We need a self-propelled submerged-arc cart that rebuilds worn grooved tram rails where they lie, during night closures. Our crews do this with hand-held gear, and it's slow and hard on the knees. Plan on twelve carts a year at a shop cost of about €30,000 each, without the power source. There is no separate money for tooling.

The track is 1,435 mm gauge. Rail heads are 56 mm wide, grooves are 37 to 42 mm wide and some are worn to 14 mm deep. Some streets have mixed track with a third rail at metre gauge. Grades go up to 6%. The cart has to weld the top of the head and also the worn gauge face, where the torch must lean 30 degrees. The operator steers the bead sideways while it runs, and it should hold its line within 2 mm. Between beads I want at least 2 m/min. It carries 11 kg of flux and two 15 kg coils of 2.8 mm wire on standard B 450 basket rims. The source stays at the roadside and sends 650 A at 44 V through two 70 mm² cables, plus 42 V AC for everything else. No mains on board.

Two people must be able to take it off the rails and over paving to the van without a crane, and through a 2.1 m high door. Keep it under 400 kg with wire and jack, because that's what the tail lift can take. They should be able to push it freely along the rail, but if they let go it has to hold itself. One stop button must kill all drives and the arc. It works outdoors, rain included.

The designer's answer:

**Loads on the rail and on the paving**

1. **Weight and grade.** At the 400 kg limit the cart weighs 3.9 kN, and a 6% grade pulls back with 0.06 × 3,900 = 235 N, before the trailing supply bundle adds drag. Column, reels and head stand over the working rail, so I count 60% of the weight there. Off the rails I allow half the expected weight, 1,650 N, on one road wheel.
2. **Head.** The filled head weighs about 40 kg and its wire runs 501 mm ahead of the column's axis. That loads the column with about 400 N × 0.5 m = 200 N m.

**A frame that is also a barrow**

3. **One frame across both rails, 820 × 1,750 mm.** A short carriage on the working rail with an outrigger would be lighter. But the same cart must roll over paving, and the outrigger would then need its own wheels and handle. The wide frame takes road wheels at one end and jockey wheels and handle at the other.
4. **Folded 3 mm S235 channels, welded.** A 5 mm steel deck lies only at the column's end. The other 1,390 mm is 3 mm aluminium tread plate: about 9 kg, where 5 mm steel would weigh 45 kg. A 10 mm pad under the deck takes the column's moment into the wheel carriers and the front beam.

**Driving and tracking in a worn groove**

5. **Both axles of the working rail are driven.** With a grip of 0.2, the two wheels pull 0.2 × 0.6 × 3,900 = 470 N. One axle would give about 235 N, which leaves nothing for the bundle on a 6% grade.
6. **Worm gear motor, 50 N m, 5.3 rpm.** On 150 mm wheels it gives 50 / 0.075 = 667 N and 2.5 m/min. If one chain took all the torque it would carry 50 / 0.0305 = 1.64 kN, against about 17.8 kN breaking load for 08B. The self-locking worm is the brake.
7. **A spring-applied tooth clutch frees the wheels.** Its 100 N m is twice the motor's rated 50 N m. The motor's peak, which I take as 90 N m, is to be confirmed with its maker. The clutch's coil is fed through a hold-to-run grip, so letting go drops the teeth in. Without supply, a second person holds a self-returning rod.
8. **Flanges 12 mm deep, 1,426 mm over their faces.** They clear a 14 mm groove by 2 mm, but leave 1,435 − 1,426 = 9 mm of side play, too much for the bead. Vee rollers on adjustable rods therefore centre on the groove's corners. One runs in the far rail, the other in the third rail of mixed track.

**Bringing the arc to the gauge face**

9. **Tilt, cross slide and a swivelling column.** The arc lies 595 mm below the tilt axis, so 30° throws it 595 × sin 30° = 298 mm sideways. With the column square, the 416 mm cross slide reaches the gauge face only up to 14°. Reaching 30° that way needs about 148 mm more slide. Swinging the column 20° brings the head 501 × sin 20° = 171 mm inboard instead, with no added length.
10. **Of these axes, only the cross slide is powered.** It is what the operator steers during a bead. Its 1.8 N m motor on a Tr16 × 2 screw gives 2π × 1.8 × 0.27 / 0.002 = 1.5 kN at 27% efficiency. Moving some 50 kg on a 10% cant needs about 50 N plus friction. Lift and tilt are set by crank, which saves two drives per cart.
11. **Lift.** Raising 400 N takes 400 × 0.002 / (2π × 0.27) = 0.47 N m, or 11 N on the 42 mm crank. The screw's 2.4° lead holds the head.
12. **Tilt worm, 80:1.** Friction discs alone would let the head drop when their bolt is eased. I estimate the head's tilting moment at up to 71 N m. At a quarter efficiency the crank needs 71 / 80 / 0.25 / 0.042 = 85 N.
13. **Column, 60 × 60 × 4 mm.** Its spigot turns in two bushes with centres 62 mm apart: 200 / 0.062 = 3.2 kN each, or 1.6 MPa on 50 × 40 mm.

**Wire, flux and 650 A**

14. **Reels on the column.** Two loaded reels with their cases weigh about 38 kg, which would nearly double the load on the slides. Spring brakes stop them overrunning.
15. **Feeder.** A 300 N spring on a 54:32 lever presses the wire with 506 N, for about 150 N of push. The motor's 10 N m at 24 mm gives 417 N.
16. **Live parts stand on phenolic.** It separates feeder plate and wire path from motor, hopper, guard and lamp. Two 70 mm² leads carry 4.6 A/mm² to the torch.
17. **Leads.** The supply bundle is clamped on the rear beam. The welding leads pass a copper bar and run round the column to a clamp under the head arm, which keeps their pull off the lugs. Control leads rise beside the column and enter the controller from below, through glands.

**Leaving the rails**

18. **Two swinging road wheels, two jockey wheels, one jack.** The road wheels need the cart raised by 230 mm. The jack has 280 mm of stroke, of which 27 goes before it lifts. The jockey wheels need 451 mm of their 510 mm. The far side is raised first. On paving the worm doesn't hold the cart, and a 6% slope pulls with up to 235 N. The road wheels need a brake that is on unless a lever at the handle is held.
19. **Road shaft, 25 mm 42CrMo4.** It ties both arms to one latch. The front wheel's weight twists it with 1,650 × 0.0895 = 148 N m. With rolling drag I take 180 N m: 180,000 / (0.208 × 19³) = 126 MPa in the 19 mm square. Bending adds 1,650 × 84.5 / (19³ / 6) = 122 MPa there, together about 250 MPa. A 2 g bump more than doubles that, to about 580 MPa, which calls for quenched and tempered steel with 750 MPa yield. The notch where the square begins and the pull of the coming brake must still be worked out.

**How it is made at twelve a year**

- Frame, skirts, brackets and guards: laser-cut and folded steel, powder-coated or zinc-plated.
- Axles, wheels, swivel parts and guide rollers: turned.
- Slides: milled from aluminium plate, since two short lengths don't justify an extrusion die.
- Controller shell: sintered PA12. A mould would have to be paid back by twelve shells a year.
- Hopper: welded stainless sheet.
- Phenolic: routed, sawn or turned.
- Bought: motors, clutch, chains, bearings, profile rails, lead screws, reels, lamps, jack, jockey wheels and flux nozzle.

**Order of assembly and service**

1. Weld nuts into the beams on the bench, then weld and coat the frame.
2. Fit side rail, base plate, drive and wheel sets; close the chains.
3. Fit road gear, skirts, chain tray, guides, copper bar, deck box, jockey wheels and handle.
4. Stand the column; clamp on controller and reels.
5. Build cross slide, lift, tilt and feeder, then torch and hopper.
6. Lay cables; test insulation and the stop circuit.

For service, the chain tray drops off downward and raised idlers take up chain wear. The controller's panel comes off with eight screws.

**Check against the brief**

- Top of the head: met. The cross slide's 286 mm of stroke carries the upright torch over all 56 mm.
- Gauge face at 30°: met, up to 34°, but only with the column swung. At 30° on the head the cross slide keeps 36 mm and the lift 30 mm for steering. The torch's lean is then turned 20° from square to the rail, so 34° on the head is 32° across it. A true 30° across takes 31.6° on the head and leaves 22 mm and 21 mm.
- Steering while running: met, 240 mm/min.
- Line within 2 mm: not met by the roller alone. The far roller follows the far rail, so gauge errors reach the bead and must be steered out. From a 37 to a 42 mm groove its centre alone shifts (42 − 37) / 2 = 2.5 mm. A feeler ahead of the arc must steer the cross slide along the lip of the working rail's groove, which no bead alters, at a distance that the operator can shift while it runs; its sensor adds cost, and the result is to be tested.
- 2 m/min: met, 2.5.
- 6% grade: motor force met; grip on wet rail to be tested. Below 0.1 the cart slides back even without the bundle, and the far wheels would have to be driven too.
- Grooves: met. The flanges have only 2 mm to spare in the shallowest.
- Mixed track: partly met. The second guide helps only where the working rail is the shared one, and the torch doesn't reach the third rail itself. Question to the buyer: may that rail stay with the hand-held gear? Otherwise the far wheels must also fit metre gauge.
- Flux: the hopper holds about 10.8 litres, so 11 kg fits if the flux weighs at least 1.02 kg per litre; weigh a litre of the chosen one. Two B 450 coils: met, the reels take rims of 300 mm bore, 100 to 103 mm wide.
- 650 A and 42 V, no mains: met in layout; heating to be tested.
- Two people, no crane: not met on slopes, where the cart can run away until the road wheels have the brake of point 18. Lifting strokes met; effort to be tested.
- 2.1 m door: met, 1.88 m on the road wheels with the lift right up.
- Under 400 kg: estimates run from 290 to 330 kg; to be weighed.
- Pushed freely, holds when let go: the clutch and worm provide both; to be tested on a grade.
- Stop button: it drops drive contactor, slide bridge, weld relay and clutch coil; to be tested.
- Rain: sealed bearings, glands and a panel gasket; to be tested. The motors and the clutch have no protection rating against water in the model yet, and must be ordered sealed or get covers. The blackened road shaft and oiled wheels need regular oil, but none on the treads, which need their grip.
- €30,000: not costed; parts and hours must be priced before release. The sintered shell, folded sheet and hand-set axes serve it.

**Still to be done**

None of this is in the model below yet.

20. Brake: on road wheels of 165 mm radius, the slope's 235 N asks for 235 × 0.165 = 39 N m in all, just to hold. A cart let go while it rolls must also stop, so work out the spring and the shoes for twice that, 78 N m, and a release cable that follows the swinging arms, then try it on a 6% slope. It holds up release.
21. Feeler: work out its place and control, then measure the line. It holds up release too.
22. Third rail: get the buyer's answer. It holds up release too, because a no changes the far wheels' carriers, which are welded into the frame.
23. Also before release: order the motors and the clutch sealed or draw covers for them, work out the road shaft's notch with the brake's pull, and price parts and hours.

design.py (build123d, millimetres) builds the pieces and their assembly, and ends with product, the parts list, where each made piece names the folder of its shop programs. Part 1 of 7:

FILE: design.py
"""Self-propelled submerged-arc cart for surfacing grooved tram rails.

x runs along the rail toward the torch, y across the track, z up from the tips of the wheels' flanges, which stand 12 below the rail's head.
"""

import functools
import math
import re

from build123d import *


# Chassis
HALF_X, NEAR_Y, FAR_Y = 410, -860, 890
DECK_Z, DECK_T, DECK_END = 320, 5, -500
BEAM_TOP, BEAM_LOW, BEAM_T, BEAM_FLANGE = DECK_Z - DECK_T, 160, 3, 50
BUTT_GAP, BEND_RELIEF = 1, 4  # at the ends of the end beams' flanges
FLANGE_X = 382  # line of the holes in the beams' top flanges
EYE_YS = (-828, 20)
EYE_TURN, GLAND_YS = 20, (-595, -540)
GRID_XS, GRID_YS, DECK_HOLE = (-270, -210, -150), (-560, -620, -680, -740), (-325, -802)
CORNER_L, CORNER_W = 70, 60
CROSS_YS, CROSS_BOX = (-495, -200, 195), 40  # under both ends of the near tread plate and its middle
CROSS_L, CROSS_NOTCH = 2 * (HALF_X - 2 * BEAM_T), BEAM_FLANGE - 2 * BEAM_T + 1
RIB_T, EYE_RIBS, LATCH_RIBS = 4, 22, 48  # ribs in the side beams, to each side of the middle eyes and of the latch
TREAD_T, TREAD_SEAM, TREAD_CELL = 3, 195, 55
TREAD_Z = BEAM_TOP + TREAD_T
TREAD_SCREW_YS = (-489, -150, 165, 225, 380, 790)
SKIRT_T, SKIRT_LOW, SKIRT_TOP, SKIRT_SEAM, SKIRT_END = 1.5, 40, 182, -661, 490
SKIRT_SCREW_Z, SKIRT_SCREW_XS, SKIRT_RETURN_SCREW_Y, SKIRT_SCREW_STEP = 173, (-350, 0, 350), -705, 500
SKIRT_LENGTH, SKIRT_MID = SKIRT_END - SKIRT_SEAM - 1, (SKIRT_END + SKIRT_SEAM + 1) / 2
SKIRT_SCREW_YS = (SKIRT_RETURN_SCREW_Y, SKIRT_MID - SKIRT_SCREW_STEP, SKIRT_MID, SKIRT_MID + SKIRT_SCREW_STEP)
SLOT_L, SLOT_W, SLOT_STEP, SLOT_RISE, SLOT_ROWS, SLOT_Z = 20, 6, 31, 16, 7, 106
TOW_Y, TOW_Z = -785, 272
BASE_X, BASE_Y, BASE_T, BASE_W, BASE_BOLTS, BASE_THREADS = 10, -712, 6, 236, (97, 31), (35, 31)
BASE_BACK, BASE_CORNER, BASE_WAIST, BASE_FLARE, BASE_ARM_W, BASE_PAD_D = -638, 28, -765, 35, 72, 164
BASE_GUSSET_X, BASE_GUSSET_L, BASE_GUSSET_T = 66, 100, 8
SIDE_RAIL_L, SIDE_RAIL_W, SIDE_RAIL_Z, SIDE_RAIL_LIP, SIDE_RAIL_BOLT_XS = 464, 40, 300, 4.5, (-170, -100, 100, 170)
DOUBLER_T, DOUBLER_ZS = 6, (186, 306)
BRACKET_X, BRACKET_T, BRACKET_SCREW_X, BRACKET_ENDS = 15, 10, 78, (-50, 168)
SPIGOT_RISE, SPIGOT_BOLTS, SPIGOT_ROWS = 44, (45, 36), range(-2, 4)  # 27 above the closed jack's mount; it can be bolted 36 or 72 higher, or 36 lower
DECK_PAD_T, DECK_PAD_X, MULLION_W, CARRIER_WINDOW = 10, 140, 30, (70, 340, 170, 290)  # they bear the cart when it hangs on the column's eye

# Travel drive
WHEEL_D, FLANGE_DEPTH, FLANGE_Y = 150, 12, 713  # 1426 over the flanges, for 1435 gauge
CHAIN_PITCH, TEETH, CHAIN_LINKS, CHAIN_SLOPE = 12.7, 15, 60, 18  # ISO 606 08B-1
PITCH_R = CHAIN_PITCH / 2 / math.sin(math.pi / TEETH)
CHAIN_SPAN = (CHAIN_LINKS - TEETH) / 2 * CHAIN_PITCH
AXLE_X, AXLE_Z = CHAIN_SPAN * math.cos(math.radians(CHAIN_SLOPE)), WHEEL_D / 2 + FLANGE_DEPTH
MOTOR_Z, MOTOR_BOLT = AXLE_Z + CHAIN_SPAN * math.sin(math.radians(CHAIN_SLOPE)), 25
CARRIER_T, CARRIER_OUT, CARRIER_IN = 4, 810, 567  # the faces that the bearings sit on
CARRIER_GUSSET_LOW, CARRIER_GUSSET_TOE = 50, 10
UNIT_BOLTS, UNIT_FOOT, UNIT_H, UNIT_GRUB, UNIT_RING = 90, 12, 33.3, 29.3, 28.2  # UCFL204
HUB_END, WHEEL_KEY, WHEEL_GRUB = 37, 11, 28  # inboard of the flange's face
WEB_HOLE_D, WEB_HOLE_R, WEB_HOLES = 25, 42, 6
CHAIN_YS, SPROCKET_KEY_Y = (-661, -611), -636
TRAY_T, TRAY_Y, TRAY_TOP, TRAY_BOLT_X, TRAY_BOLT_Z = 1.5, -691, 222, 130, 119
DRIVE_PLATE_T, DRIVE_BUSH_D, DRIVE_POST_D, DRIVE_POST_L = 10, 23, 20, 105
DRIVE_POST_X, IDLER_X, IDLER_D, IDLER_W, IDLER_RISE = 85, 175, 50, 7, 36  # an idler that is raised in its slots takes up 9 mm of chain
DRIVE_POST_Z, IDLER_Z = (MOTOR_Z - x * math.tan(math.radians(CHAIN_SLOPE)) + rise for x, rise in ((DRIVE_POST_X, 0), (IDLER_X, 1.3)))
RELEASE_D, RELEASE_RISE, RELEASE_OUT, RELEASE_PIN_X, RELEASE_X, RELEASE_L, RELEASE_R, RELEASE_REST, RELEASE_SWING = 10, 50, 14, -58, -428, 120, 20, 20, 45
CAM_HOUSING_X, CAM_COLLAR_X, RETURN_R, RETURN_WIRE, RETURN_LEG = -28, -43, 9, 1.6, 4  # the return spring gives 0.3 N m at rest

# Road wheels
ROAD_Y, ROAD_Z, QUADRANT_X, QUADRANT_T = -665, 240, 450, 10
ROAD_ARM, ROAD_ANGLE, ROAD_SWING = 306, 11, 84
ROAD_SHAFT_D, ROAD_SQUARE = 25, 19  # the front wheel's 1650 N twists the shaft with 180 N m and 3 degrees, and with 430 N m in a 2 g bump
ARM_HUB_X, ARM_HUB_T, ARM_HUB_D = 447, 25, 60
ROAD_BOLTS, ROAD_FOOT, ROAD_UNIT_H, ROAD_GRUB, ROAD_RING = 99, 14, 35.8, 30.8, 33.7  # UCFL205
SKIRT_NOTCH_W, SKIRT_NOTCH_H = 36, 10  # clears that bearing
ROAD_D, ROAD_W, ROAD_HUB, STUB_COLLAR = 330, 90, 75, 22
QUADRANT_R, WINDOW_R, LATCH_R, LATCH_ANGLE, QUADRANT_BACK, WINDOW_CORNER = 320, 248, 295, 22, -38, (40, 54)
STOP_R, STOP_D = 170, 16  # the edge strip meets this pin with the wheels down, a block with the wheels up
STOP_SPOT = STOP_R * Vector(1, 0).rotate(Axis.Z, math.degrees(math.acos((QUADRANT_BACK + STOP_D / 2) / STOP_R)) - ROAD_SWING)
LATCH_Y, LATCH_Z = ROAD_Y + LATCH_R * math.cos(math.radians(LATCH_ANGLE)), ROAD_Z + LATCH_R * math.sin(math.radians(LATCH_ANGLE))
LATCH_D, LATCH_BOLTS, LATCH_STROKE, LATCH_SPRING = 20, 30, 24, (-14, 40)
LEVER_ANGLE, LEVER_D, LEVER_LAP, LEVER_L = 98, 25, 70, 420  # it lies on the quadrant's outer face, and the spring bolt rides on the inner one
NOSE_ANGLE, NOSE_L, STRIP_TOP, STRIP_L, STRIP_W = LATCH_ANGLE + ROAD_SWING + 5, 55, 205, 160, 22

# Handle, jockey wheels, guides
SOCKET_D, SOCKET_LOW, SOCKET_TOP, SOCKET_SCREW_Z = 38, 165, 300, 265
HANDLE_D, HANDLE_X, HANDLE_Y, HANDLE_Z, HANDLE_R, HANDLE_END = 30, HALF_X + SOCKET_D / 2, 868, 815, 75, 1480
CROSSBAR_Y, TIE_Z, BRACE_D, BRACE_RUN = 1325, 578, 20, 225
JOCKEY_X, JOCKEY_Y, JOCKEY_AXLE_Z, JOCKEY_TRAIL, JOCKEY_TOP, JOCKEY_STROKE, JOCKEY_DROP = 208, 1000, 333, 152, 765, 280, 230
JOCKEY_CLAMP_Z, JOCKEY_BACK, JOCKEY_BOLTS, JOCKEY_WEB, JOCKEY_CRANK_TURNS = 465, 36, 42, 4, (-15, 115)
GAUGES, RAIL_GROOVE = (1000, 1435), 37  # the far guide runs in the far rail's groove, the near one in the third rail's on mixed-gauge track
GUIDE_YS = [gauge - (GAUGES[1] + RAIL_GROOVE) / 2 for gauge in GAUGES]
GUIDE_X, GUIDE_Z, GUIDE_BAR, GUIDE_BOLT_YS, GUIDE_SHIFT = 475, 247, 30, (330, 635), 15
GUIDE_BLOCK, GUIDE_ROD_D, GUIDE_ROD_TOPS, GUIDE_DROPS, GUIDE_COLLAR_H = 45, 20, (380, 372), (70, 95), 14
LEG_GAP, LEG_T, GUIDE_AXLE_D, GUIDE_AXLE_L, GUIDE_BUSH_D = 48, 4, 12, 55, 14
GUIDE_BLOCK_L = LEG_GAP + 2 * LEG_T + 1
GUIDE_ROLLER_D, GUIDE_RIM, GUIDE_FLANK, GUIDE_DEPTH = 50, 38, 35, 13  # on the R13 corners of EN 14811 rail its flanks seat 8 deep in a groove of 37, and 12 in one of 42
GUIDE_AXLE_ZS, GUIDE_FOOT_H = [FLANGE_DEPTH - GUIDE_DEPTH + drop + GUIDE_ROLLER_D / 2 for drop in GUIDE_DROPS], GUIDE_ROLLER_D / 2 + 3 + LEG_T
GUIDE_ROD_LOWS = [z + GUIDE_FOOT_H - LEG_T for z in GUIDE_AXLE_ZS]
GUIDE_STOP_ZS = [GUIDE_Z + GUIDE_BAR / 2 + drop for drop in GUIDE_DROPS]
GUIDE_PIN_Z = GUIDE_STOP_ZS[0] + 2
GUIDE_LOW, GUIDE_HOLE_X, GUIDE_HOLE_ZS, GUIDE_STRIP_XS = 75, 17, (125, 155, 185, 215), (-18, 27)  # x from the rod
GUIDE_PLATE_T, GUIDE_PLATE_XS, GUIDE_FLANGE, GUIDE_GUSSET_ZS = 3, (-35, 31), 32, (108, 224)
STAND_X, STAND_Y, STAND_W, STAND_H, STAND_T, STAND_BOLT_Y, STAND_HOLES = 38, 840, 120, 203, 4, 865, 30
BUS_Z, BUS_W, BUS_T, BUS_BOLTS, BUS_FUSE = 496, 30, 8, 70, 100
BUS_BLOCK_W, BUS_BLOCK_T, BUS_BLOCK_LOW, BUS_BLOCK_SCREWS = 90, 40, 90, 104  # heights from the tread plate
BUS_LUG_TURNS = ((255, 245), (245, 230))  # on the bar and under it
LUG_T, LUG_WASHER_T, LUG_SPRING_H = 4, 6, 3.5  # DIN 43673 joints: heavy washers spread 17 kN to 40 MPa on the copper, and a conical washer, drawn flat, keeps it on
BOX_X, BOX_Y, BOX_L, BOX_W, BOX_H, BOX_FEET, BOX_OUTLET = 295, 545, 210, 250, 67, (87, 105), -103
BUNDLE_D, BUNDLE_Y, BUNDLE_BOLTS, BUNDLE_RISE = 40, 700, 26, 29  # a DIN 3015 clamp takes the pull of the supply bundle

# Column
COLUMN_X, COLUMN_Y, COLUMN, COLUMN_TOP, CAP_T = 245, -700, 60, 1110, 20
SPIGOT_D, BUSH_D, BUSH_L, BARREL_D, BARREL_L = 50, 55, 40, 70, 66
HOUSING_FLANGE, HOUSING_H, HOUSING_BOLT_R, THRUST_T = 12, 36, 66, 2
FOOT_Z, FOOT_DISC, FOOT_H, SWIVEL_R, SWIVEL = DECK_Z + BASE_T + HOUSING_H + THRUST_T, 14, 34, 49, (-90, 20)
CLAMP_T, CLAMP_BOLT, CLAMP_RISE, MOUNT_T = 10, 37, 45, 12
COLLAR_Z, TOP_CLAMP_Z, TOP_CLAMP_RISE, LAMP_PLATE_T = 722, 1058, 38, 8
REEL_ARM_D, REEL_ARM_SLOPE, REEL_ARM_L, REEL_ARM_Z = 35, 35, 290, 1070
FORK_W, FORK_L, FORK_H, FORK_T, FORK_HUBS, CASE_PIN = 70, 135, 110, 5, ((-20, 95), (4, 60)), 36
CASE_R, CASE_W, CASE_BACK, CASE_LEAN, REEL_R = 232, 172, 11, -22, 208
REEL_SLEEVE_D, REEL_COLLAR_Z, REEL_AXLE_END, REEL_FLATS, BRAKE_Z, BRAKE_WASHER_T = 30, 16, 130, 15, 100, 3
REEL_HUB_BORE, REEL_HUB_PLAY = 20, 0.3  # the moulded hub runs free on its plated axle in frost and rain
SPOOL_Z, SPOOL_W, SPOOL_BORE, SPOOL_PIN, HUB_NUT_H = 21, 103, 50.5, 44.5, 16  # the hub takes the split reel or an EN ISO 544 spool S 300
COIL_BORE, COIL_D, REEL_T = 300, 356, 3  # the split reel takes an EN ISO 544 basket rim B 450, 100 to 103 wide
COIL_Z, REEL_FRONT = SPOOL_Z + REEL_T, SPOOL_Z + REEL_T + SPOOL_W
DISH_MOUTH, WING_Z, WING_LUG_T, POST_TOP, STUD_ZS = 105, 100, 5, 91, (61, 120)
BRAKE_SPRING_L, BRAKE_SPRING_FREE, BRAKE_SPRING_D, BRAKE_SPRING_WIRE = 30, 40, 28, 3  # 130 N, for 1 N m of drag
WING_R, WING_TURN = 92, -15
LAMP_RAIL_L, LAMP_RAIL, LAMP_RAIL_HOLES, LAMP_RAIL_FROM, LAMP_RAIL_Z = 322, 20, (25, 55), -135, 1064
LAMP_SIZES, LAMP_ATS, LAMP_TURNS, LAMP_TILTS = ((112, 60), (104, 54)), (308, 286), (-90, 125), (108, 64)  # the column's lamp and the torch's
LAMP_LUG, LAMP_FACE, LAMP_BEZEL, LAMP_RIM, LAMP_FIN, LAMP_GLAND = 12, 16, 18, 6, 7.5, 34
STIRRUP_W, STIRRUP_GAP, STIRRUP_T, STIRRUP_H = 18, 24, 2, 26

# Controller
PANEL_AT, PANEL_LEAN = (148, -377, 845), 25  # middle of the panel's lower edge
PANEL_W, PANEL_H, PANEL_T, CONSOLE_W, CONSOLE_ROUND, CONSOLE_ARM = 222, 228, 2, 230, 4, 50
CONSOLE_D, CONSOLE_WALL, CONSOLE_FLOOR, CONSOLE_FRAME, BAY_D, BAY_Z = 100, 3, 6, 9, 160, 175  # the cables leave downward from a bay under the hood
CHEEK_T, CHEEK_LOW = 16, -6
CHEEK_BACK = ((168, CHEEK_LOW, 14), (226, 135, 310), (180, 272))  # x, z, radius
HAND_HOLE = ((163, 42, 6), (178, 42, 7), (198, 135, 320), (180, 220, 8), (163, 220, 7))
HOOD_XS, HOOD_CORNER, HOOD_T, HOOD_R, HOOD_CROWN, HOOD_LAP = (-6, 210), 184, 8, 650, (165, 0, 272), 2
COVER_L, COVER_H, COVER_R, COVER_T, COVER_SCREWS = 138, 223, 90, 1.5, ((18, 16), (18, 200))
LIP_H, LIP_W, GASKET_T, GASKET_GAP, DRAINS = 20, 18, 3, 2, ((92, -95), (92, 95))  # a foam gasket lies on a frame all round the panel
PANEL_SCREWS = [(x, s * (PANEL_H - LIP_H) / 2) for x in (-90, 0, 90) for s in (1, -1)] + [(s * (PANEL_W - LIP_W) / 2, 0) for s in (1, -1)]
CLIP_X, CLIP_YS, CLIP_D, CLIP_REACH = COLUMN_X + 8, (-570, -440), 20, 20  # the leads from the chassis rise beside the column and run out under the arm
PAD_T, PAD_A, PAD_SCREWS = 6, 85, (30, 45)
KNOBS, STOP_BUTTON, DISPLAY, DISPLAY_SCREWS = ((72, -26), (72, -72), (15, -72)), (-55, -55), (0, 44), (70, 40)
BOARD_L, BOARD_W, BOARD_B, BOARD_RISE = 160, 110, 95, 10
BOARD_HOLES = [(x, y) for x in (-75, 0, 75) for y in (-50, 50)]
PLUGS = {"J1": (-67, -48), "J3": (-52, -48), "J4": (-35, -48), "J9": (-19, -48), "J8": (10, -48), "J6": (32, -48), "J7": (56, -48),
         "J2": (-73, 12), "J5": (73, -4), "J10": (44, 47), "J11": (16, 47), "J12": (-22, 47), "J13": (-50, 47), "J14": (10, -36)}  # their first pins on the board
CONSOLE_GLANDS = [((142, 124)[k % 2], y, BAY_Z) for k, y in enumerate(range(-75, 76, 25))]  # in two rows, for the spanner

# Slides: x across, y along the stroke, z out from the back
SLIDE_W, SLIDE_T, SLIDE_BACK, SLIDE_WALL, SLIDE_LIP, SLIDE_MOUTH = 150, 42, 8, 13, 4, 84
SLIDE_LS = CROSS_SLIDE_L, SLIDE_L = 416, 356  # the cross slide reaches further inboard, to bring a leaning torch back to the rail
END_T, SCREW_D, SCREW_Z, LEAD = 12, 16, 25, 2  # Tr16 x 2: its lead angle of 2.4 degrees holds the head under vibration
CARRIAGE_L, CARRIAGE_W, CARRIAGE_KEEL, CARRIAGE_Z, WING_T, SLIDE_BOLTS, SLIDE_OFFSET = 130, 112, 40, 44, 8.5, 22, 25
RAIL_X, RAIL_SHORT, RAIL_STEP, RAIL_H, RAIL_SINK, BLOCK_Y, BLOCK_H, BLOCK_HOLES = 38, 6, 40, 10, 4.5, 43.5, 16, (10, 12.5)  # miniature profile rail 15
BLOCK_TOP = SLIDE_BACK + BLOCK_H
DATUM_X, DATUM_Z = RAIL_X + 7.5, SLIDE_BACK + 1.5  # the shoulder that lines each rail up
NUT_D, NUT_L, BOSS_T, BOSS_SCREWS, JOURNAL_L, PIN_AT, HUB_L, SPACER_L, MOTOR_PLATE_T = 24, 35, 12, 23, 35, 17, 42, 44, 4
SLIDE_Z, CROSS_OFFSET, CROSS_AT, CRANK_R = 618, -5, 40, 42  # the column and the carriage, from the cross slide's middle
CROSS, LIFT = (((CARRIAGE_L - length) / 2 - off, (length - CARRIAGE_L) / 2 - off) for length, off in zip(SLIDE_LS, (CROSS_AT, SLIDE_OFFSET)))
LIMIT_Y = CROSS_SLIDE_L / 2 - 8  # the cross slide's limit switches see the carriage just before each end
CROSS_X = COLUMN_X + COLUMN / 2 + MOUNT_T
LIFT_X, LIFT_Y = CROSS_X + CARRIAGE_Z, COLUMN_Y - CROSS_OFFSET + CROSS_AT

# Head: the wire runs down its z axis
TILT_D, TILT_BASE_T, FRICTION_T, TILT_FLANGE_T, TILT_PIN_R, TILT_SET, TILT_SWING = 150, 20, 3, 15, 50, 7, 45
# Side wear: with the column square the wire reaches the gauge face at up to 14 degrees of lean; with the column swung onto its inboard stop, at up to 34.
WORKING_LEAN, STEEPEST_LEAN = 30, 34  # at the first, the cross slide keeps 36 and the lift 30 to steer the bead
TILT_PIN_D, TILT_PIN_L, PIN_SLEEVE_D, PIN_SLEEVE_L, TILT_SLEEVE_T, TILT_WASHER_T = 12, 35, 18, 17, 6, 6
TILT_SPRINGS_H = 10.5  # six disc springs in three nested pairs, drawn flat; they keep the discs shut while the bolt is eased for cranking
# A self-locking worm sets the tilt and holds the filled head's 71 N m however slack the bolt is: 4.5 degrees a turn, 85 N at most on a crank like the lift's
WORM_MODULE, WORM_D, WORM_L, WORM_HUB_D, WORM_HUB_L, WORM_SHAFT_D, WORM_TURN, WORM_WASHER_T = 2, 31, 32, 25, 14, 12, -45, 1.5
SECTOR_TEETH, SECTOR_GAPS, PRESSURE_ANGLE, BACKLASH = 80, range(-22, 2), 20, 0.3
WORM_HELIX = math.asin(WORM_MODULE / WORM_D)
WORM_LEAD, SECTOR_R = (size * WORM_MODULE / math.cos(WORM_HELIX) for size in (math.pi, SECTOR_TEETH / 2))
WORM_AXIS, WORM_RISE, WORM_POCKET = SECTOR_R + WORM_D / 2, FRICTION_T + TILT_FLANGE_T / 2, WORM_L + WORM_HUB_L + 2 * WORM_WASHER_T + 0.1
WORM_BRACKET_T, WORM_POCKET_BACK, WORM_POCKET_R, WORM_LEG, WORM_BOLTS, WORM_SHAFT_ENDS, WORM_PIN_AT = 25, 21, 3, 22, (25, 37), (-43, 130), 23
WIRE_X, WIRE_OFF, WIRE_D = 746, 18, 2.8
FLANGE_FACE = LIFT_X + CARRIAGE_Z + TILT_BASE_T + FRICTION_T + TILT_FLANGE_T - WIRE_X
GEAR_BACK, GEAR_SIDE, GEAR_PLATE_T, HEAD_ARM_Y, HEAD_ARM = -126, -131, 8, -29, (30, 60)
GEAR_SCREWS = [(y, z) for y in (-117, -62) for z in (-42, 42)]
FEEDER_Y, FEEDER_T, FEEDER_SCREWS = -20, 10, ((-44, 60), (-44, -35), (-44, -78))
# The feeder plate and the wire's path are live. Phenolic parts them from the motor, the hopper, the guard and the lamp
INSULATOR_T, GUARD_INSULATOR_T, SLEEVE_D, SLEEVE_L, SLEEVE_FLANGE = 6, 3, 10, 12.5, 4
ROLL_BORE, ROLL_HUB_D, ROLL_HUB_END, ROLL_KEY, ROLL_KEY_Z, ROLL_KEYWAY, ROLL_DISC_T = 30, 40, 5.5, (5, 5, 10), -1.5, 13, 3
MOTOR_FACE, GUARD_Y, GUARD_T = FEEDER_Y - FEEDER_T - INSULATOR_T, FEEDER_Y - FEEDER_T - GUARD_INSULATOR_T, 1.5
FEED_ROLL_D, ROLL_D, ROLL_W, FEED_Z = 50, 30, 9, 14
WIRE_PROUD, GROOVE_DEPTH, GROOVE_FLOOR, GROOVE_MOUTH = 0.4, 3.1, 0.8, 4.4  # a 60 degree vee, from which the wire stands proud
FEED_X, ROLL_X = (WIRE_D - FEED_ROLL_D) / 2 - WIRE_PROUD, (WIRE_D + ROLL_D) / 2
VEE_ROLL_D, VEE_DEPTH = 32, 1.6  # the straightener's rolls
LEVER_ROLLS, LEVER_T, LEVER_PIVOT, LEVER_TAIL, LEVER_SEAT = ((ROLL_X, FEED_Z), (ROLL_X, -66), (-ROLL_X, 250)), 15, 32, 22, 8
FIXED_ROLLS = ((-ROLL_X, -100), (ROLL_X, 210), (ROLL_X, 290))
KNOB_Y, KNOB_STUDS, KNOB_LEANS = -12.5, (50, 60), (16, -10)  # the pressure knob and the straightener's
KNOB_BLOCK, KNOB_SCREWS, KNOB_SEAT = 20, 11, (-46, LEVER_ROLLS[2][1] - LEVER_TAIL)
ARM_BAR, ARM_MITRE, ARM_FEET, ARM_ENDS, ARM_SCREWS = 30, 12, (15, 10), ((-15, 27), (-52, 21)), ((-9, 17), (-42, 11))  # along and across each knob's axis, from its lever
THIMBLE_D, THIMBLE_L, THIMBLE_THREAD = 18, 31, 12
SPRING_L, SPRING_FREE, SPRING_D, SPRING_WIRE, CUP_T = 24, 28, 12.6, 2.5, 4  # 300 N, which the lever makes 500 N on the wire
INLET_Z, INLET_H, INLET_SCREWS, GUARD_Z, GUARD_H, GUARD_SCREWS = 75, 22, 15, 258, 188, ((-24, 178), (-24, 338))
MAST_BOLTS, CONDUIT_PLATE_T, LINER_OUT = ((-14, 368), (14, 368)), 6, 51
CONDUIT_PIVOTS, CONDUIT_LEANS, CONDUIT_SWING = ((-1, 501), (6, 470)), (9, -4), 56  # each holder turns on its inner screw, and is clamped by the outer one in an arc slot
INLET_FLATS, INLET_SEAM, INLET_SEAM_W, INLET_SEAM_D = 24, 4, 2, 22.5
CLAMP_TOP, CLAMP_LOW, CLAMP_SCREWS, BAR_Z, BAR_BOLT, LUG_BOLT, PINCH = -120, -205, ((-30, -132), (23, -132)), -172, -26, -78, (23, -172)
BAR_T, BAR_SCREW = 8, (-34, -196)  # a second screw keeps the current bar from turning on its bolt
LEAD_CLAMP_X, LEAD_CLAMP_H, LEAD_PITCH, LEAD_POST = -180, 26, 29, 16  # a DIN 3015-3 twin clamp takes the leads' pull off the lugs
TORCH_D, TORCH_TOP, TORCH_END, NOZZLE_TOP, NOZZLE_SLIT, NOZZLE_SEAM, NOZZLE_END = 25, -125, -500, -408, (-9, -420), -544, -566
TIP_L, STICK_OUT = 60, 35  # the ceramic mouth rides 29 above the arc, and lays the flux so deep
NOZZLE_SCREW_Z, NOZZLE_SCREW_R = -483, 21
TORCH_THREADS = (20, 16)  # for the tip and for the liner's nipple
FUNNEL, INLET_THROAT = 1 / math.tan(math.radians(30)), 14  # each narrowing of the wire's path is a cone of 60 degrees
TORCH_LAMP_Z, TORCH_LAMP_TURN, LAMP_BLOCK_W = -245, 34, 50
POINTER_AT, POINTER_LEAN, POINTER_TURN = (34, 0, -91), 18, 10  # from the lead clamp's bolt; its spot lies on the wire's line, 45 behind the arc
POINTER_HEAD_D, POINTER_HEAD_L, POINTER_D, POINTER_L, POINTER_RING = 28, 32, 20, 127, 14
POINTER_NECK, POINTER_BRACKET_W, POINTER_BRACKET_T, POINTER_TAB = 10, 30, 3, (-16, 24)
HOPPER_L, HOPPER_W, HOPPER_T, HOPPER_TOP, HOPPER_KNEE, HOPPER_LOW, THROAT = 170, 230, 1.5, 358, 120, 8, 40
HOPPER_PLATE_T, HOPPER_SCREWS = 6, ((-51, -40), (-51, 20), (-12, -40))
HOPPER_X, HOPPER_Y = -51, GEAR_SIDE - HOPPER_PLATE_T - HOPPER_W / 2
NECK_D, NECK_H, NECK_RING_D, NECK_RING_H, LID_T, LID_SCREW_R = 168, 36, 173, 16, 3, 60
BAIL_D, BAIL_W, BAIL_H, BAIL_R, BAIL_Y = 4, 81, 28, 10, 5
SIGHT, SIGHT_L, SIGHT_W, SIGHT_SCREWS, CATCH_Y, CATCH_SCREWS = (-57, 182), 98, 30, 38, 22, (262, 282)
HOOK_PIVOT, HOOK_SWING = (322, 9), 25

TRAILING = [(-1176, -1545), (-1280, -1428), (-1430, -1370), (-1580, -1385), (-1720, -1311), (-1828, -1068), (-1900, -773), (-1984, -425), (-1958, -97), (-1837, 203), (-1576, 408), (-1313, 615),
            (-1150, 810), (-1110, 960), (-1210, 1068), (-1440, 1062), (-1641, 1201), (-1791, 1431), (-1740, 1600), (-1540, 1590), (-1200, 1420), (-920, 1150)]  # the supply bundle on the ground
LEADS = [(60, 300), (110, 0), (130, -300), (100, -490), (0, -570), (-126, -623), (-201, -708), (-190, -785)]  # the welding leads on the deck, one on the other
LEADS_ABREAST = [(-90, -845, 348), (47, -858, 349), (204, -850, 346)]  # then side by side over the gussets
FEED_LEAD = [(140, -640, 345), (150, -740, 356), (222, -795, 362), (330, -788, 368), (380, -764, 370), (425, -735, 380), (500, -715, 470)]  # the feed motor's sleeved lead round the column

# Jack
JACK_AT, JACK_TURN, JACK_FOOT_L, JACK_FOOT_W, JACK_PAD_T, JACK_FOOT_T = (-66, -1466, 0), 7, 530, 170, 8, 3
JACK_BOLTS, PAD_BOLTS, JACK_CRANK_Z, JACK_MOUNT_Z, JACK_STROKE = (64, 24), (225, 33), 422, 294, 280
JACK_SCREWS, JACK_NIPPLE, JACK_PIN_AT = ((-22, -35, 415), (22, -35, 415)), (0, -28.5, 365), (40, 96, 0)

UP, DOWN, FORE, AFT, FAR, NEAR = (0, 0, 1), (0, 0, -1), (1, 0, 0), (-1, 0, 0), (0, 1, 0), (0, -1, 0)
CUT, SIDES = Mode.SUBTRACT, (1, -1)
PITCH = {3: 0.5, 4: 0.7, 5: 0.8, 6: 1, 8: 1.25, 10: 1.5, 12: 1.75, 14: 2, 16: 2}
WELD_NUT = {6: (8, 0.75, 11, 5), 8: (10.5, 0.9, 14, 6.5), 10: (12.5, 1.15, 17, 8), 12: (14.8, 1.4, 19, 10)}  # DIN 929: pilot, its depth, flats, height
CLINCH = {4: (5.4, 7.9, 2), 6: (8.7, 11, 4)}  # self-clinching nuts: hole, body, height
FLATS = {3: 5.5, 4: 7, 5: 8, 6: 10, 8: 13, 10: 16, 12: 18, 14: 21, 16: 24}


# Features

def at(point, way=UP, x=None):
    """A place whose z points along way; on an upright face its y points up."""
    across = Vector(UP).cross(Vector(way))
    return Location(Plane(origin=point, z_dir=way, x_dir=x or (across if across.length > 1e-6 else FORE)))


def polar(r, angle):
    return r * math.cos(math.radians(angle)), r * math.sin(math.radians(angle))


def corners(x, y):
    return [(i * x, j * y) for i in SIDES for j in SIDES]


def mirrored(half):
    """The whole outline from its half on +x."""
    return [*half, *[(-x, *rest) for x, *rest in reversed(half)]]


def outline(points, r=0):
    """A face through (x, y) or (x, y, corner radius) points."""
    if sum(a[0] * b[1] - a[1] * b[0] for a, b in zip(points, [*points[1:], points[0]])) < 0:
        points = points[::-1]
    face = Face(Wire.make_polygon([p[:2] for p in points]))
    for x, y, *own in points:
        if radius := own[0] if own else r:
            face = face.fillet_2d(radius, [min(face.vertices(), key=lambda v: math.hypot(v.X - x, v.Y - y))])
    return face


def strip(line, t, r):
    """Section of a sheet bent along line, which is the face on its right; r is the inside radius."""
    ways = [(Vector(b) - Vector(a)).normalized() for a, b in zip(line, line[1:])]
    right, left = [], []
    for point, a, b in zip(line, [ways[0], *ways], [*ways, ways[-1]]):
        inner = Vector(point) + Vector(-a.Y - b.Y, a.X + b.X) * (t / (1 + a.dot(b)))
        turn = a.cross(b).Z
        radii = (0, 0) if abs(turn) < 1e-6 else (r + t, r) if turn > 0 else (r, r + t)
        right.append((*point, radii[0]))
        left.append((inner.X, inner.Y, radii[1]))
    return outline(right + left[::-1])


def lathe(points, r=0):
    """A half section of (radius, z) points, to revolve about z."""
    return Plane.XZ * outline(points, r)


def slab(x0, x1, y0, y1, z0, z1, mode=Mode.ADD):
    with Locations(((x0 + x1) / 2, (y0 + y1) / 2, (z0 + z1) / 2)):
        Box(abs(x1 - x0), abs(y1 - y0), abs(z1 - z0), mode=mode)


def boss(d, length, points, way=UP, mode=Mode.ADD):
    with Locations(*[at(p, way) for p in points]):
        Cylinder(d / 2, length, align=(Align.CENTER, Align.CENTER, Align.MIN), mode=mode)


def bore(d, depth, points, way=UP):
    """Holes into the face that looks along way."""
    boss(d, depth, points, tuple(-Vector(way)), CUT)


def tapped(d, depth, points, way=UP):
    """Blind threads; the tap drill goes three pitches deeper."""
    bore(d, depth, points, way)
    bore(round(d - PITCH[d], 1), depth + 3 * PITCH[d], points, way)


def countersunk(d, depth, points, way=UP):
    """Clearance holes for ISO 10642 heads."""
    bore(d * 1.1, depth, points, way)
    with Locations(*[at(p, way) for p in points]):
        Cone(d / 2, 1.12 * d, 0.62 * d, align=(Align.CENTER, Align.CENTER, Align.MAX), mode=CUT)


def holes(d, points):
    """Round holes in the sketch at hand."""
    with Locations(*points):
        Circle(d / 2, mode=CUT)


def arc_slot(r, width, start, end):
    SlotArc(Edge.make_three_point_arc(polar(r, start), polar(r, (start + end) / 2), polar(r, end)), width, mode=CUT)


def key_seat(width, length, floor, z):
    """A DIN 6885 seat on the +x side of a shaft along z."""
    return Plane((floor, 0, z), x_dir=UP, z_dir=FORE) * Face(Wire([
        Edge.make_line(((width - length) / 2, -width / 2), ((length - width) / 2, -width / 2)),
        Edge.make_three_point_arc(((length - width) / 2, -width / 2), (length / 2, 0), ((length - width) / 2, width / 2)),
        Edge.make_line(((length - width) / 2, width / 2), ((width - length) / 2, width / 2)),
        Edge.make_three_point_arc(((width - length) / 2, width / 2), (-length / 2, 0), ((width - length) / 2, -width / 2))]))


def tube(d, bore_d, length, chamfered=0):
    """A plain round piece that stands on z = 0."""
    with BuildPart() as piece:
        with BuildSketch():
            Circle(d / 2)
            if bore_d:
                Circle(bore_d / 2, mode=CUT)
        extrude(amount=length)
        if chamfered:
            chamfer(piece.edges().filter_by(GeomType.CIRCLE).group_by(SortBy.RADIUS)[-1], chamfered)
    return piece.part


def box_tube(w, h, wall, length):
    """EN 10219 hollow section that stands on z = 0."""
    with BuildPart() as piece:
        with BuildSketch():
            RectangleRounded(w, h, 2 * wall)
            RectangleRounded(w - 2 * wall, h - 2 * wall, wall, mode=CUT)
        extrude(amount=length)
    return piece.part


def bent_rod(points, d, r, wall=0):
    """Rod or tube bent through points, with centre-line radius r."""
    with BuildPart() as piece:
        with BuildLine() as path:
            FilletPolyline(*points, radius=r)
        with BuildSketch(Plane(points[0], z_dir=Vector(points[1]) - Vector(points[0]))):
            Circle(d / 2)
            if wall:
                Circle(d / 2 - wall, mode=CUT)
        sweep(path=path.wire())
    return piece.part


def hose(points, start, end, d, bore_d, straight):
    """A hose through points, with a straight length at each end."""
    a, b = Vector(points[0]), Vector(points[-1])
    start, end = Vector(start).normalized(), Vector(end).normalized()
    with BuildPart() as piece:
        with BuildLine() as path:
            Line(a, a + start * straight)
            Spline(a + start * straight, *points[1:-1], b - end * straight, tangents=(start, end))
            Line(b - end * straight, b)
        with BuildSketch(Plane(a, z_dir=start)):
            Circle(d / 2)
            Circle(bore_d / 2, mode=CUT)
        sweep(path=path.wire())
    return piece.part


@functools.cache
def standard(name):
    """ISO screws, nuts and washers, to their sizes."""
    norm, d, length = re.fullmatch(r"(\w+) M?([\d.]+)x?([\d.]*)", name).groups()
    d, length = float(d), float(length or 0)
    with BuildPart() as piece:
        if norm in ("ISO4017", "ISO4032", "ISO7040"):
            heights = {"ISO4017": {6: 4, 8: 5.3, 10: 6.4, 12: 7.5, 14: 8.8, 16: 10}, "ISO4032": {4: 3.2, 5: 4.7, 6: 5.2, 8: 6.8, 10: 8.4, 12: 10.8, 14: 12.8, 16: 14.8}}
            with BuildSketch():
                RegularPolygon(FLATS[d] / 2, 6, major_radius=False)
            extrude(amount=heights.get(norm, heights["ISO4032"])[d])
            if norm == "ISO7040":
                boss(0.94 * FLATS[d], {5: 6.2, 6: 7, 8: 9.2, 10: 11.4, 14: 17, 16: 19.6}[d], [(0, 0, 0)])
        elif norm == "CLINCH":
            shank, body, height = CLINCH[d]
            revolve(lathe([(0, -0.9), (shank / 2, -0.9), (shank / 2, 0), (body / 2, 0), (body / 2, height), (0, height)]), Axis.Z)
        elif norm == "ISO7089":
            outer, inner, t = {5: (10, 5.3, 1), 6: (12, 6.4, 1.6), 8: (16, 8.4, 1.6), 10: (20, 10.5, 2), 14: (28, 15, 2.5)}[d]
            add(tube(outer, inner, t))
        elif norm == "ISO4762":
            add(tube({3: 5.5, 4: 7, 5: 8.5, 6: 10, 8: 13, 10: 16}[d], 0, d))
        elif norm in ("ISO7380", "TAPPING"):
            r, h = {2.9: (2.75, 2.4), 3: (2.85, 1.65), 4: (3.8, 2.2), 5: (4.75, 2.75), 6: (5.25, 3.3)}[d]
            revolve(lathe([(0, 0), (r, 0), (r, 0.2 * h), (0.8 * r, 0.6 * h), (0.45 * r, h), (0, h)]), Axis.Z)
        elif norm == "ISO10642":
            revolve(lathe([(0, 0), (1.12 * d, 0), (d / 2, -0.62 * d), (0, -0.62 * d)]), Axis.Z)
        if length:
            boss(d, length, [(0, 0, 0)], DOWN)
        elif norm != "ISO7089":
            Hole(d / 2)
        if norm in ("ISO4762", "ISO7380", "ISO10642", "ISO4026"):
            with BuildSketch(Plane.XY.offset(piece.part.bounding_box().max.Z)):
                RegularPolygon({"ISO4762": 0.8, "ISO4026": 0.5}.get(norm, 0.62) * d / 2, 6, major_radius=False)
            extrude(amount=-0.4 * d, mode=CUT)
    return piece.part


# Chassis

BASE_SCREWS = [(BASE_X + x, BASE_Y + y) for x, y in corners(*BASE_BOLTS)]
HOUSING_SCREWS = [(COLUMN_X + x, COLUMN_Y + y) for x, y in corners(*polar(HOUSING_BOLT_R, 45))]


def side_beam(side):
    """The channel along the front (1) or the rear (-1); the origin is on its web's outer face."""
    web, way, x = 0, (side, 0, 0), side * (FLANGE_X - HALF_X)
    with BuildPart() as beam:
        with BuildSketch(Plane.XZ.offset(BEAM_T - FAR_Y)):
            add(strip([(-side * BEAM_FLANGE, BEAM_LOW), (web, BEAM_LOW), (web, BEAM_TOP), (-side * BEAM_FLANGE, BEAM_TOP)][::side], BEAM_T, BEAM_T))
        extrude(amount=FAR_Y - NEAR_Y - 2 * BEAM_T)
        bore(ROAD_SHAFT_D + 15, BEAM_T, [(web, ROAD_Y, ROAD_Z)], way)
        bore(15, BEAM_T, [(web, ROAD_Y, ROAD_Z + s * ROAD_BOLTS / 2) for s in SIDES], way)
        bore(WELD_NUT[6][0], BEAM_T, [(web, y, SKIRT_SCREW_Z) for y in SKIRT_SCREW_YS], way)
        bore(WELD_NUT[12][0], BEAM_T, [(x, y, BEAM_TOP) for y in EYE_YS])
        bore(WELD_NUT[6][0], BEAM_T, [(x, y, BEAM_TOP) for y in TREAD_SCREW_YS])
        bore(13, BEAM_T, [(x, FAR_Y - CORNER_W / 2, BEAM_TOP)])
        if side > 0:
            bore(18, BEAM_T, [(x, y, BEAM_TOP) for y in GLAND_YS])
            bore(WELD_NUT[6][0], BEAM_T, [(BOX_X + BOX_FEET[0] - HALF_X, BOX_Y + s * BOX_FEET[1], BEAM_TOP) for s in SIDES])
            with BuildSketch(Plane.YZ), Locations(*[(y, GUIDE_Z) for y in GUIDE_BOLT_YS]):
                SlotCenterToCenter(2 * GUIDE_SHIFT, 11)
            extrude(amount=-BEAM_T, mode=CUT)
        else:
            bore(9, BEAM_T, [(x, LATCH_Y + s * LATCH_BOLTS, BEAM_TOP) for s in SIDES])
            bore(STOP_D + 0.3, BEAM_T, [(web, ROAD_Y + STOP_SPOT.X, ROAD_Z + STOP_SPOT.Y)], way)
            bore(RELEASE_D + 1, BEAM_T, [(web, -CARRIER_IN - RELEASE_OUT, MOTOR_Z + RELEASE_RISE)], way)
            bore(WELD_NUT[6][0], BEAM_T, [(x, BUNDLE_Y + s * BUNDLE_BOLTS, BEAM_TOP) for s in SIDES])
    return beam.part


def make_front_beam():
    return side_beam(1)


def make_rear_beam():
    return side_beam(-1)


def make_end_beam():
    """Both ends; its ears close the side beams, and its flanges are butt-welded to theirs and dressed flush."""
    inner, ear = HALF_X - BEAM_FLANGE - BUTT_GAP, HALF_X - 2
    with BuildPart() as beam:
        with BuildSketch(Plane.YZ):
            add(strip([(BEAM_FLANGE - 6, BEAM_TOP), (0, BEAM_TOP), (0, BEAM_LOW), (BEAM_FLANGE - 6, BEAM_LOW)], BEAM_T, BEAM_T))
        extrude(amount=inner, both=True)
        slab(-ear, ear, 0, BEAM_T, BEAM_LOW + 8, BEAM_TOP - 8)
        for s in SIDES:
            slab(s * (inner + BEND_RELIEF), s * ear, 0, BEAM_T, BEAM_LOW, BEAM_TOP)
        bore(WELD_NUT[6][0], BEAM_T, [(x, 0, SKIRT_SCREW_Z) for x in SKIRT_SCREW_XS], NEAR)
        bore(9, BEAM_T, [(x, 0, SIDE_RAIL_Z - SIDE_RAIL_W / 2) for x in SIDE_RAIL_BOLT_XS], NEAR)
        bore(WELD_NUT[6][0], BEAM_T, [(s * STAND_HOLES - STAND_X, FAR_Y - STAND_BOLT_Y, BEAM_TOP) for s in SIDES])
    return beam.part


def make_doubler():
    """Spreads the jack's moment over the near end beam."""
    with BuildPart() as plate:
        with BuildSketch():
            add(outline(mirrored([(SIDE_RAIL_BOLT_XS[-1] + 30, z) for z in DOUBLER_ZS]), 8))
            holes(9, [(x, SIDE_RAIL_Z - SIDE_RAIL_W / 2) for x in SIDE_RAIL_BOLT_XS])
        extrude(amount=DOUBLER_T)
    return plate.part


def make_cross_member():
    """Its ends are notched under the beams' flanges, so that the plates lie on it."""
    with BuildPart() as member:
        add(box_tube(CROSS_BOX, CROSS_BOX, 2, CROSS_L))
        for z in (0, CROSS_L - CROSS_NOTCH):
            slab(-CROSS_BOX / 2, CROSS_BOX / 2, CROSS_BOX / 2 - BEAM_T, CROSS_BOX / 2, z, z + CROSS_NOTCH, CUT)
    return member.part


def make_beam_rib():
    """Ties a side beam's top flange to its web and its lower flange; y runs inward from the web."""
    half, deep = (BEAM_TOP - BEAM_LOW) / 2 - BEAM_T, BEAM_FLANGE - BEAM_T - 2
    with BuildPart() as rib:
        with BuildSketch():
            add(outline(mirrored([(half - 6, 0), (half, 6), (half, deep)])))
        extrude(amount=RIB_T / 2, both=True)
    return rib.part


def make_corner_pad():
    """Its lashing hole lies on the origin."""
    out = HALF_X - FLANGE_X
    with BuildPart() as pad:
        with BuildSketch():
            with Locations((out - CORNER_L / 2, 0)):
                RectangleRounded(CORNER_L, CORNER_W, 4)
            holes(13, [(0, 0)])
        extrude(amount=DECK_T)
    return pad.part


def make_deck():
    with BuildPart() as deck:
        with BuildSketch():
            add(outline([(HALF_X, NEAR_Y, 4), (HALF_X, DECK_END), (-HALF_X, DECK_END), (-HALF_X, NEAR_Y, 4)]))
            holes(13, [(s * FLANGE_X, EYE_YS[0]) for s in SIDES])
            holes(9, [DECK_HOLE, *[(x, y) for x in GRID_XS for y in GRID_YS]])
            holes(BARREL_D + 0.5, [(COLUMN_X, COLUMN_Y)])
            holes(9, HOUSING_SCREWS)
            holes(WELD_NUT[10][0], BASE_SCREWS)
            holes(16, [(FLANGE_X, y) for y in GLAND_YS])  # M16 x 1.5
        extrude(amount=DECK_T)
    return deck.part


def make_deck_pad():
    """Carries the column's moment to the near wheel carriers and the front beam."""
    with BuildPart() as pad:
        with BuildSketch():
            add(outline([(DECK_PAD_X, -CARRIER_OUT), (HALF_X - BEAM_FLANGE, -CARRIER_OUT), (HALF_X - BEAM_FLANGE, -CARRIER_IN), (DECK_PAD_X, -CARRIER_IN)], 5))
            holes(BARREL_D + 0.5, [(COLUMN_X, COLUMN_Y)])
            holes(8, HOUSING_SCREWS)
        extrude(amount=DECK_PAD_T)
    return pad.part


def post_holes():
    """For the drive plate's posts: two stand fast, and two slide up with the chains' idlers."""
    holes(10.5, [(s * DRIVE_POST_X, DRIVE_POST_Z) for s in SIDES])
    with Locations(*[(s * IDLER_X, IDLER_Z + IDLER_RISE / 2) for s in SIDES]):
        SlotCenterToCenter(IDLER_RISE, 10.5, rotation=90, mode=CUT)

def make_wheel_carrier():
    inside, lip, (start, end, sill, head) = HALF_X - BEAM_T, HALF_X - BEAM_FLANGE - 2, CARRIER_WINDOW
    with BuildPart() as carrier:
        with BuildSketch():
            add(outline(mirrored([(150, 110, 30), (200, 40, 15), (340, 40, 15), (lip - 3, BEAM_LOW + 4), (inside - 4, BEAM_LOW + 4), (inside, BEAM_LOW + 8),
                                  (inside, BEAM_TOP - 8), (inside - 4, BEAM_TOP - 4), (lip, BEAM_TOP - 4), (lip, BEAM_TOP)])))
            for a, b in ((-end, -start), (start, COLUMN_X - MULLION_W / 2), (COLUMN_X + MULLION_W / 2, end)):  # a mullion stands beside the column
                add(outline([(a, sill), (b, sill), (b, head), (a, head)], 25), mode=CUT)
            post_holes()
            holes(30, [(0, MOTOR_Z)])
            holes(6.6, [(x, MOTOR_Z + y) for x, y in corners(MOTOR_BOLT, MOTOR_BOLT)])
            holes(6.6, [(s * TRAY_BOLT_X, TRAY_BOLT_Z) for s in SIDES])
            holes(11, [(s * AXLE_X + k * UNIT_BOLTS / 2, AXLE_Z) for s, k in corners(1, 1)])
        extrude(amount=CARRIER_T)
    return carrier.part


def carrier_gusset(end_y):
    """Props an outer carrier against the wheel flange's side force, from the end beam's lower flange; x runs outward from the carrier."""
    reach, toe = abs(end_y) - 2 * BEAM_T - CARRIER_OUT - CARRIER_T, CARRIER_GUSSET_TOE
    with BuildPart() as gusset:
        with BuildSketch():
            add(outline([(0, CARRIER_GUSSET_LOW), (toe, CARRIER_GUSSET_LOW), (reach, BEAM_LOW - toe), (reach, BEAM_LOW), (0, BEAM_LOW)]))
        extrude(amount=CARRIER_T / 2, both=True)
    return gusset.part


def make_near_carrier_gusset():
    return carrier_gusset(NEAR_Y)


def make_far_carrier_gusset():
    return carrier_gusset(FAR_Y)


def tread_plate(y0, y1, drilled, clear, notched=False):
    """Five-bar tread plate; the bars are dressed off within each (x, y, half length, half width) of clear."""
    screws = [(s * FLANGE_X, y) for s in SIDES for y in TREAD_SCREW_YS if y0 < y < y1]
    clear = clear + [(x, y, 0, 0) for x, y in screws]
    across, along = int(2 * HALF_X // TREAD_CELL), int((y1 - y0) // TREAD_CELL)
    bars = []
    for i in range(across):
        for j in range(along):
            x, y = (i - (across - 1) / 2) * TREAD_CELL, (y0 + y1) / 2 + (j - (along - 1) / 2) * TREAD_CELL
            if all(abs(x - u) > a + 28 or abs(y - v) > b + 28 for u, v, a, b in clear):
                bars += [Pos(x, y, TREAD_T) * Rot(0, 0, 90 * (i + j)) * Pos(0, 9.5 * k) for k in range(-2, 3)]
    foot = [(-21, 0, 0), (0, -2.8, 0), (21, 0, 0), (0, 2.8, 0)]
    bar = [Face(Wire.make_polygon([a, b, (0, 0, 1.5)])) for a, b in zip(foot, foot[1:] + foot[:1])]
    with BuildPart() as plate:
        with BuildSketch():
            add(outline([(HALF_X, y0), (HALF_X, y1), (-HALF_X, y1), (-HALF_X, y0)]))
            if notched:  # round the corner pads
                with Locations(*[(s * HALF_X, y1) for s in SIDES]):
                    RectangleRounded(2 * CORNER_L + 8, 2 * CORNER_W + 8, 6, mode=CUT)
            holes(6.6, screws)
            for d, points in drilled:
                holes(d, points)
        extrude(amount=TREAD_T)
    *rest, top = plate.faces().sort_by(Axis.Z)
    top = Face(top.outer_wire(), top.inner_wires() + [place * Wire.make_polygon(foot) for place in bars])
    return Solid(Shell([*rest, top, *[place * flank for place in bars for flank in bar]]))


def make_near_tread_plate():
    eyes = [(s * FLANGE_X, EYE_YS[1]) for s in SIDES]
    return tread_plate(DECK_END, TREAD_SEAM, [(13, eyes), (9, [(-FLANGE_X, LATCH_Y + s * LATCH_BOLTS) for s in SIDES])],
                       [(x, y, 10, 10) for x, y in eyes] + [(-FLANGE_X, LATCH_Y, 40, 38)])


def make_far_tread_plate():
    return tread_plate(TREAD_SEAM, FAR_Y, [(6.6, [(STAND_X + s * STAND_HOLES, STAND_BOLT_Y) for s in SIDES] + [(BOX_X + x, BOX_Y + y) for x, y in corners(*BOX_FEET)]),
                                           (6.6, [(-FLANGE_X, BUNDLE_Y + s * BUNDLE_BOLTS) for s in SIDES]), (30, [(BOX_X, BOX_Y + BOX_OUTLET)])],
                       [(STAND_X, STAND_BOLT_Y, 62, 30), (BOX_X, BOX_Y, BOX_L / 2 - 4, BOX_W / 2 - 4), (-FLANGE_X, BUNDLE_Y, 15, 36),
                        *[(s * HALF_X, FAR_Y, CORNER_L, CORNER_W) for s in SIDES]], notched=True)


def louvres(middle, columns):
    with Locations((middle, SLOT_Z)), GridLocations(SLOT_STEP, SLOT_RISE, columns, SLOT_ROWS):
        SlotOverall(SLOT_L, SLOT_W)


def make_outer_skirt():
    x, y = HALF_X + SKIRT_T, NEAR_Y - SKIRT_T
    with BuildPart() as skirt:
        with BuildSketch(Plane.XY.offset(SKIRT_LOW)):
            add(strip([(-x, SKIRT_SEAM - 1), (-x, y), (x, y), (x, SKIRT_SEAM - 1)], SKIRT_T, SKIRT_T))
        extrude(amount=SKIRT_TOP - SKIRT_LOW)
        with BuildSketch(Plane.XZ.offset(-NEAR_Y)):
            louvres(0, 26)
        extrude(amount=SKIRT_T, mode=CUT)
        with BuildSketch(Plane.YZ):
            louvres((NEAR_Y + SKIRT_SEAM) / 2 + 1, 6)
        extrude(amount=x, both=True, mode=CUT)
        bore(7, SKIRT_T, [(u, y, SKIRT_SCREW_Z) for u in SKIRT_SCREW_XS], NEAR)
        bore(7, 2 * x, [(x, SKIRT_RETURN_SCREW_Y, SKIRT_SCREW_Z)], FORE)
        slab(-x, x, ROAD_Y - SKIRT_NOTCH_W / 2, SKIRT_SEAM, SKIRT_TOP - SKIRT_NOTCH_H, SKIRT_TOP, CUT)
    return skirt.part


def make_long_skirt():
    with BuildPart() as skirt:
        with BuildSketch():
            with Locations((0, (SKIRT_LOW + SKIRT_TOP) / 2)):
                RectangleRounded(SKIRT_LENGTH, SKIRT_TOP - SKIRT_LOW, 2)
            with Locations(*[(s * (SKIRT_MID - ROAD_Y), SKIRT_TOP) for s in SIDES]):
                Rectangle(SKIRT_NOTCH_W, 2 * SKIRT_NOTCH_H, mode=CUT)
            holes(7, [(k * SKIRT_SCREW_STEP, SKIRT_SCREW_Z) for k in (-1, 0, 1)])
        extrude(amount=SKIRT_T)
        with BuildSketch():
            louvres(0, 37)
        extrude(amount=SKIRT_T, mode=CUT)
    return skirt.part


def make_tow_pad():
    with BuildPart() as pad:
        with BuildSketch():
            RectangleRounded(66, 60, 5)
            holes(16, [(0, 0)])
        extrude(amount=8)
    return pad.part


def make_base_plate():
    """Runs from the side rail's back, and necks out into an arm on whose round end the column stands."""
    rear, front, flare, arm = BASE_X - BASE_W / 2, BASE_X + BASE_W / 2, BASE_WAIST - BASE_FLARE, BASE_BACK - BASE_ARM_W
    with BuildPart() as plate:
        with BuildSketch():
            add(outline([(rear - BASE_FLARE, NEAR_Y, 3), (front + BASE_FLARE, NEAR_Y, 3), (front + BASE_FLARE, flare), (front, BASE_WAIST), (front, arm, 20), (COLUMN_X, arm, 0),
                         (COLUMN_X, BASE_BACK, 0), (rear + BASE_CORNER, BASE_BACK), (rear, BASE_BACK - BASE_CORNER), (rear, BASE_WAIST), (rear - BASE_FLARE, flare)], 12))
            with Locations((COLUMN_X, COLUMN_Y)):
                Circle(BASE_PAD_D / 2)
            holes(BARREL_D + 0.5, [(COLUMN_X, COLUMN_Y)])
            holes(9, HOUSING_SCREWS)
            holes(11, BASE_SCREWS)
            holes(10, [(BASE_X + x, BASE_Y + y) for x, y in corners(*BASE_THREADS)])
        extrude(amount=BASE_T)
    return plate.part


def make_base_gusset():
    """Props the side rail's upper half against the jack's moment; y runs inboard from the rail."""
    height = SIDE_RAIL_Z + SIDE_RAIL_W - DECK_Z - BASE_T
    with BuildPart() as gusset:
        with BuildSketch():
            add(outline([(0, 0), (height, 0), (height, BASE_GUSSET_L / 3), (3, BASE_GUSSET_L), (0, BASE_GUSSET_L)]))
        extrude(amount=BASE_GUSSET_T / 2, both=True)
    return gusset.part


def slotted_profile(half_w, half_h, groove, faces):
    """Outline of a T-slot profile. groove: half a slot as (along, deep) points; faces: the slots' places on each side."""
    points = []
    for k, places in enumerate(faces):
        long, out = (half_w, half_h) if k % 2 == 0 else (half_h, half_w)
        side = [(-long + 1.5, -out)] + [(p + u, deep - out) for p in places for u, deep in [(-u, deep) for u, deep in groove] + groove[::-1]] + [(long - 1.5, -out)]
        points += [[(u, v), (-v, u), (-u, -v), (v, -u)][k] for u, v in side]
    return points


SIDE_RAIL_SECTION = slotted_profile(SIDE_RAIL_W / 2, SIDE_RAIL_W, [(4.1, 0), (4.1, SIDE_RAIL_LIP), (10, SIDE_RAIL_LIP), (10, 7.5), (4, 13.5)], [[0], [-20, 20]] * 2)
SIDE_RAIL_VOID = [(15.5, -6), (15.5, 6), (10, 6), (5, 11), (-5, 11), (-10, 6), (-15.5, 6), (-15.5, -6), (-10, -6), (-5, -11), (5, -11), (10, -6)]


def make_side_rail():
    with BuildPart() as rail:
        with BuildSketch():
            add(outline(SIDE_RAIL_SECTION))
            add(outline(SIDE_RAIL_VOID), mode=CUT)
        extrude(amount=SIDE_RAIL_L / 2, both=True)
    return rail.part


def make_rail_cap():
    with BuildPart() as cap:
        with BuildSketch():
            RectangleRounded(SIDE_RAIL_W, 2 * SIDE_RAIL_W, 3)
        extrude(amount=4)
        extrude(outline([(x + math.copysign(0.02, x), y + math.copysign(0.02, y)) for x, y in SIDE_RAIL_VOID]), amount=-10)
    return cap.part


def make_slot_nut():
    with BuildPart() as nut:
        extrude(Plane.YZ * outline(mirrored([(4.35, -6.4), (6.75, -4), (6.75, 0), (3.9, 0), (3.9, 1.2)])), amount=11, both=True)
        Hole(4)
    return nut.part


def make_jack_bracket():
    with BuildPart() as bracket:
        with BuildSketch():
            add(outline(mirrored([(95, y) for y in BRACKET_ENDS]), 18))
            holes(9, corners(BRACKET_SCREW_X, SIDE_RAIL_W / 2))
            holes(8, [(s * SPIGOT_BOLTS[0], SPIGOT_RISE + k * SPIGOT_BOLTS[1]) for s in SIDES for k in SPIGOT_ROWS])
        extrude(amount=BRACKET_T)
    return bracket.part


def make_spigot_plate():
    with BuildPart() as plate:
        with BuildSketch():
            RectangleRounded(122, 118, 8)
            holes(9, corners(*SPIGOT_BOLTS))
        extrude(amount=BRACKET_T)
    return plate.part


def make_jack_spigot():  # takes a 2 inch pipe-mount jack and its 16 mm pin
    with BuildPart() as spigot:
        add(tube(50, 40, 60))
        for way in (FORE, FAR):
            bore(16.5, 50, [Vector(way) * 25 + Vector(0, 0, 38)], way)
    return spigot.part


def eye_bolt(d, length, collar, outer, height):  # DIN 580
    wire = (outer - collar) / 2
    with BuildPart() as bolt:
        revolve(lathe([(0, -length), (d / 2, -length), (d / 2, 0), (collar / 2, 0), (collar / 2, 4.5), (wire / 3, 10), (0, 10)]), Axis.Z)
        with Locations(at((0, 0, height - outer / 2), NEAR)):
            Torus((outer - wire) / 2, wire / 2)
    return bolt.part


def make_cable_gland():  # M16 x 1.5
    with BuildPart() as gland:
        revolve(lathe([(5, -8), (8, -8), (8, 7), (10.5, 7), (10.5, 20), (7.5, 25), (5, 25)]), Axis.Z)
        with BuildSketch():
            RegularPolygon(9.5, 6, major_radius=False)
            Circle(5, mode=CUT)
        extrude(amount=3.5)
    return gland.part


def weld_nut(d):
    pilot, sunk, flats, height = WELD_NUT[d]
    with BuildPart() as nut:
        with BuildSketch():
            RegularPolygon(flats / 2, 6, major_radius=False)
        extrude(amount=height)
        boss(pilot, sunk, [(0, 0, 0)], DOWN)
        Hole(d / 2)
    return nut.part


def tube_plug(size, wall, r):
    """Its head lies on z = 0; r is the tube's corner radius."""
    with BuildPart() as plug:
        for across, corner, length in ((size, r, 3), (size - 2 * wall + 0.04, r - wall, -12)):
            with BuildSketch():
                if 2 * r == size:
                    Circle(across / 2)
                else:
                    RectangleRounded(across, across, corner)
            extrude(amount=length)
    return plug.part


def lock_nut(d):
    with BuildPart() as nut:
        with BuildSketch():
            RegularPolygon(d / 2 + 3, 6, major_radius=False)
            Circle(d / 2, mode=CUT)
        extrude(amount=5)
    return nut.part
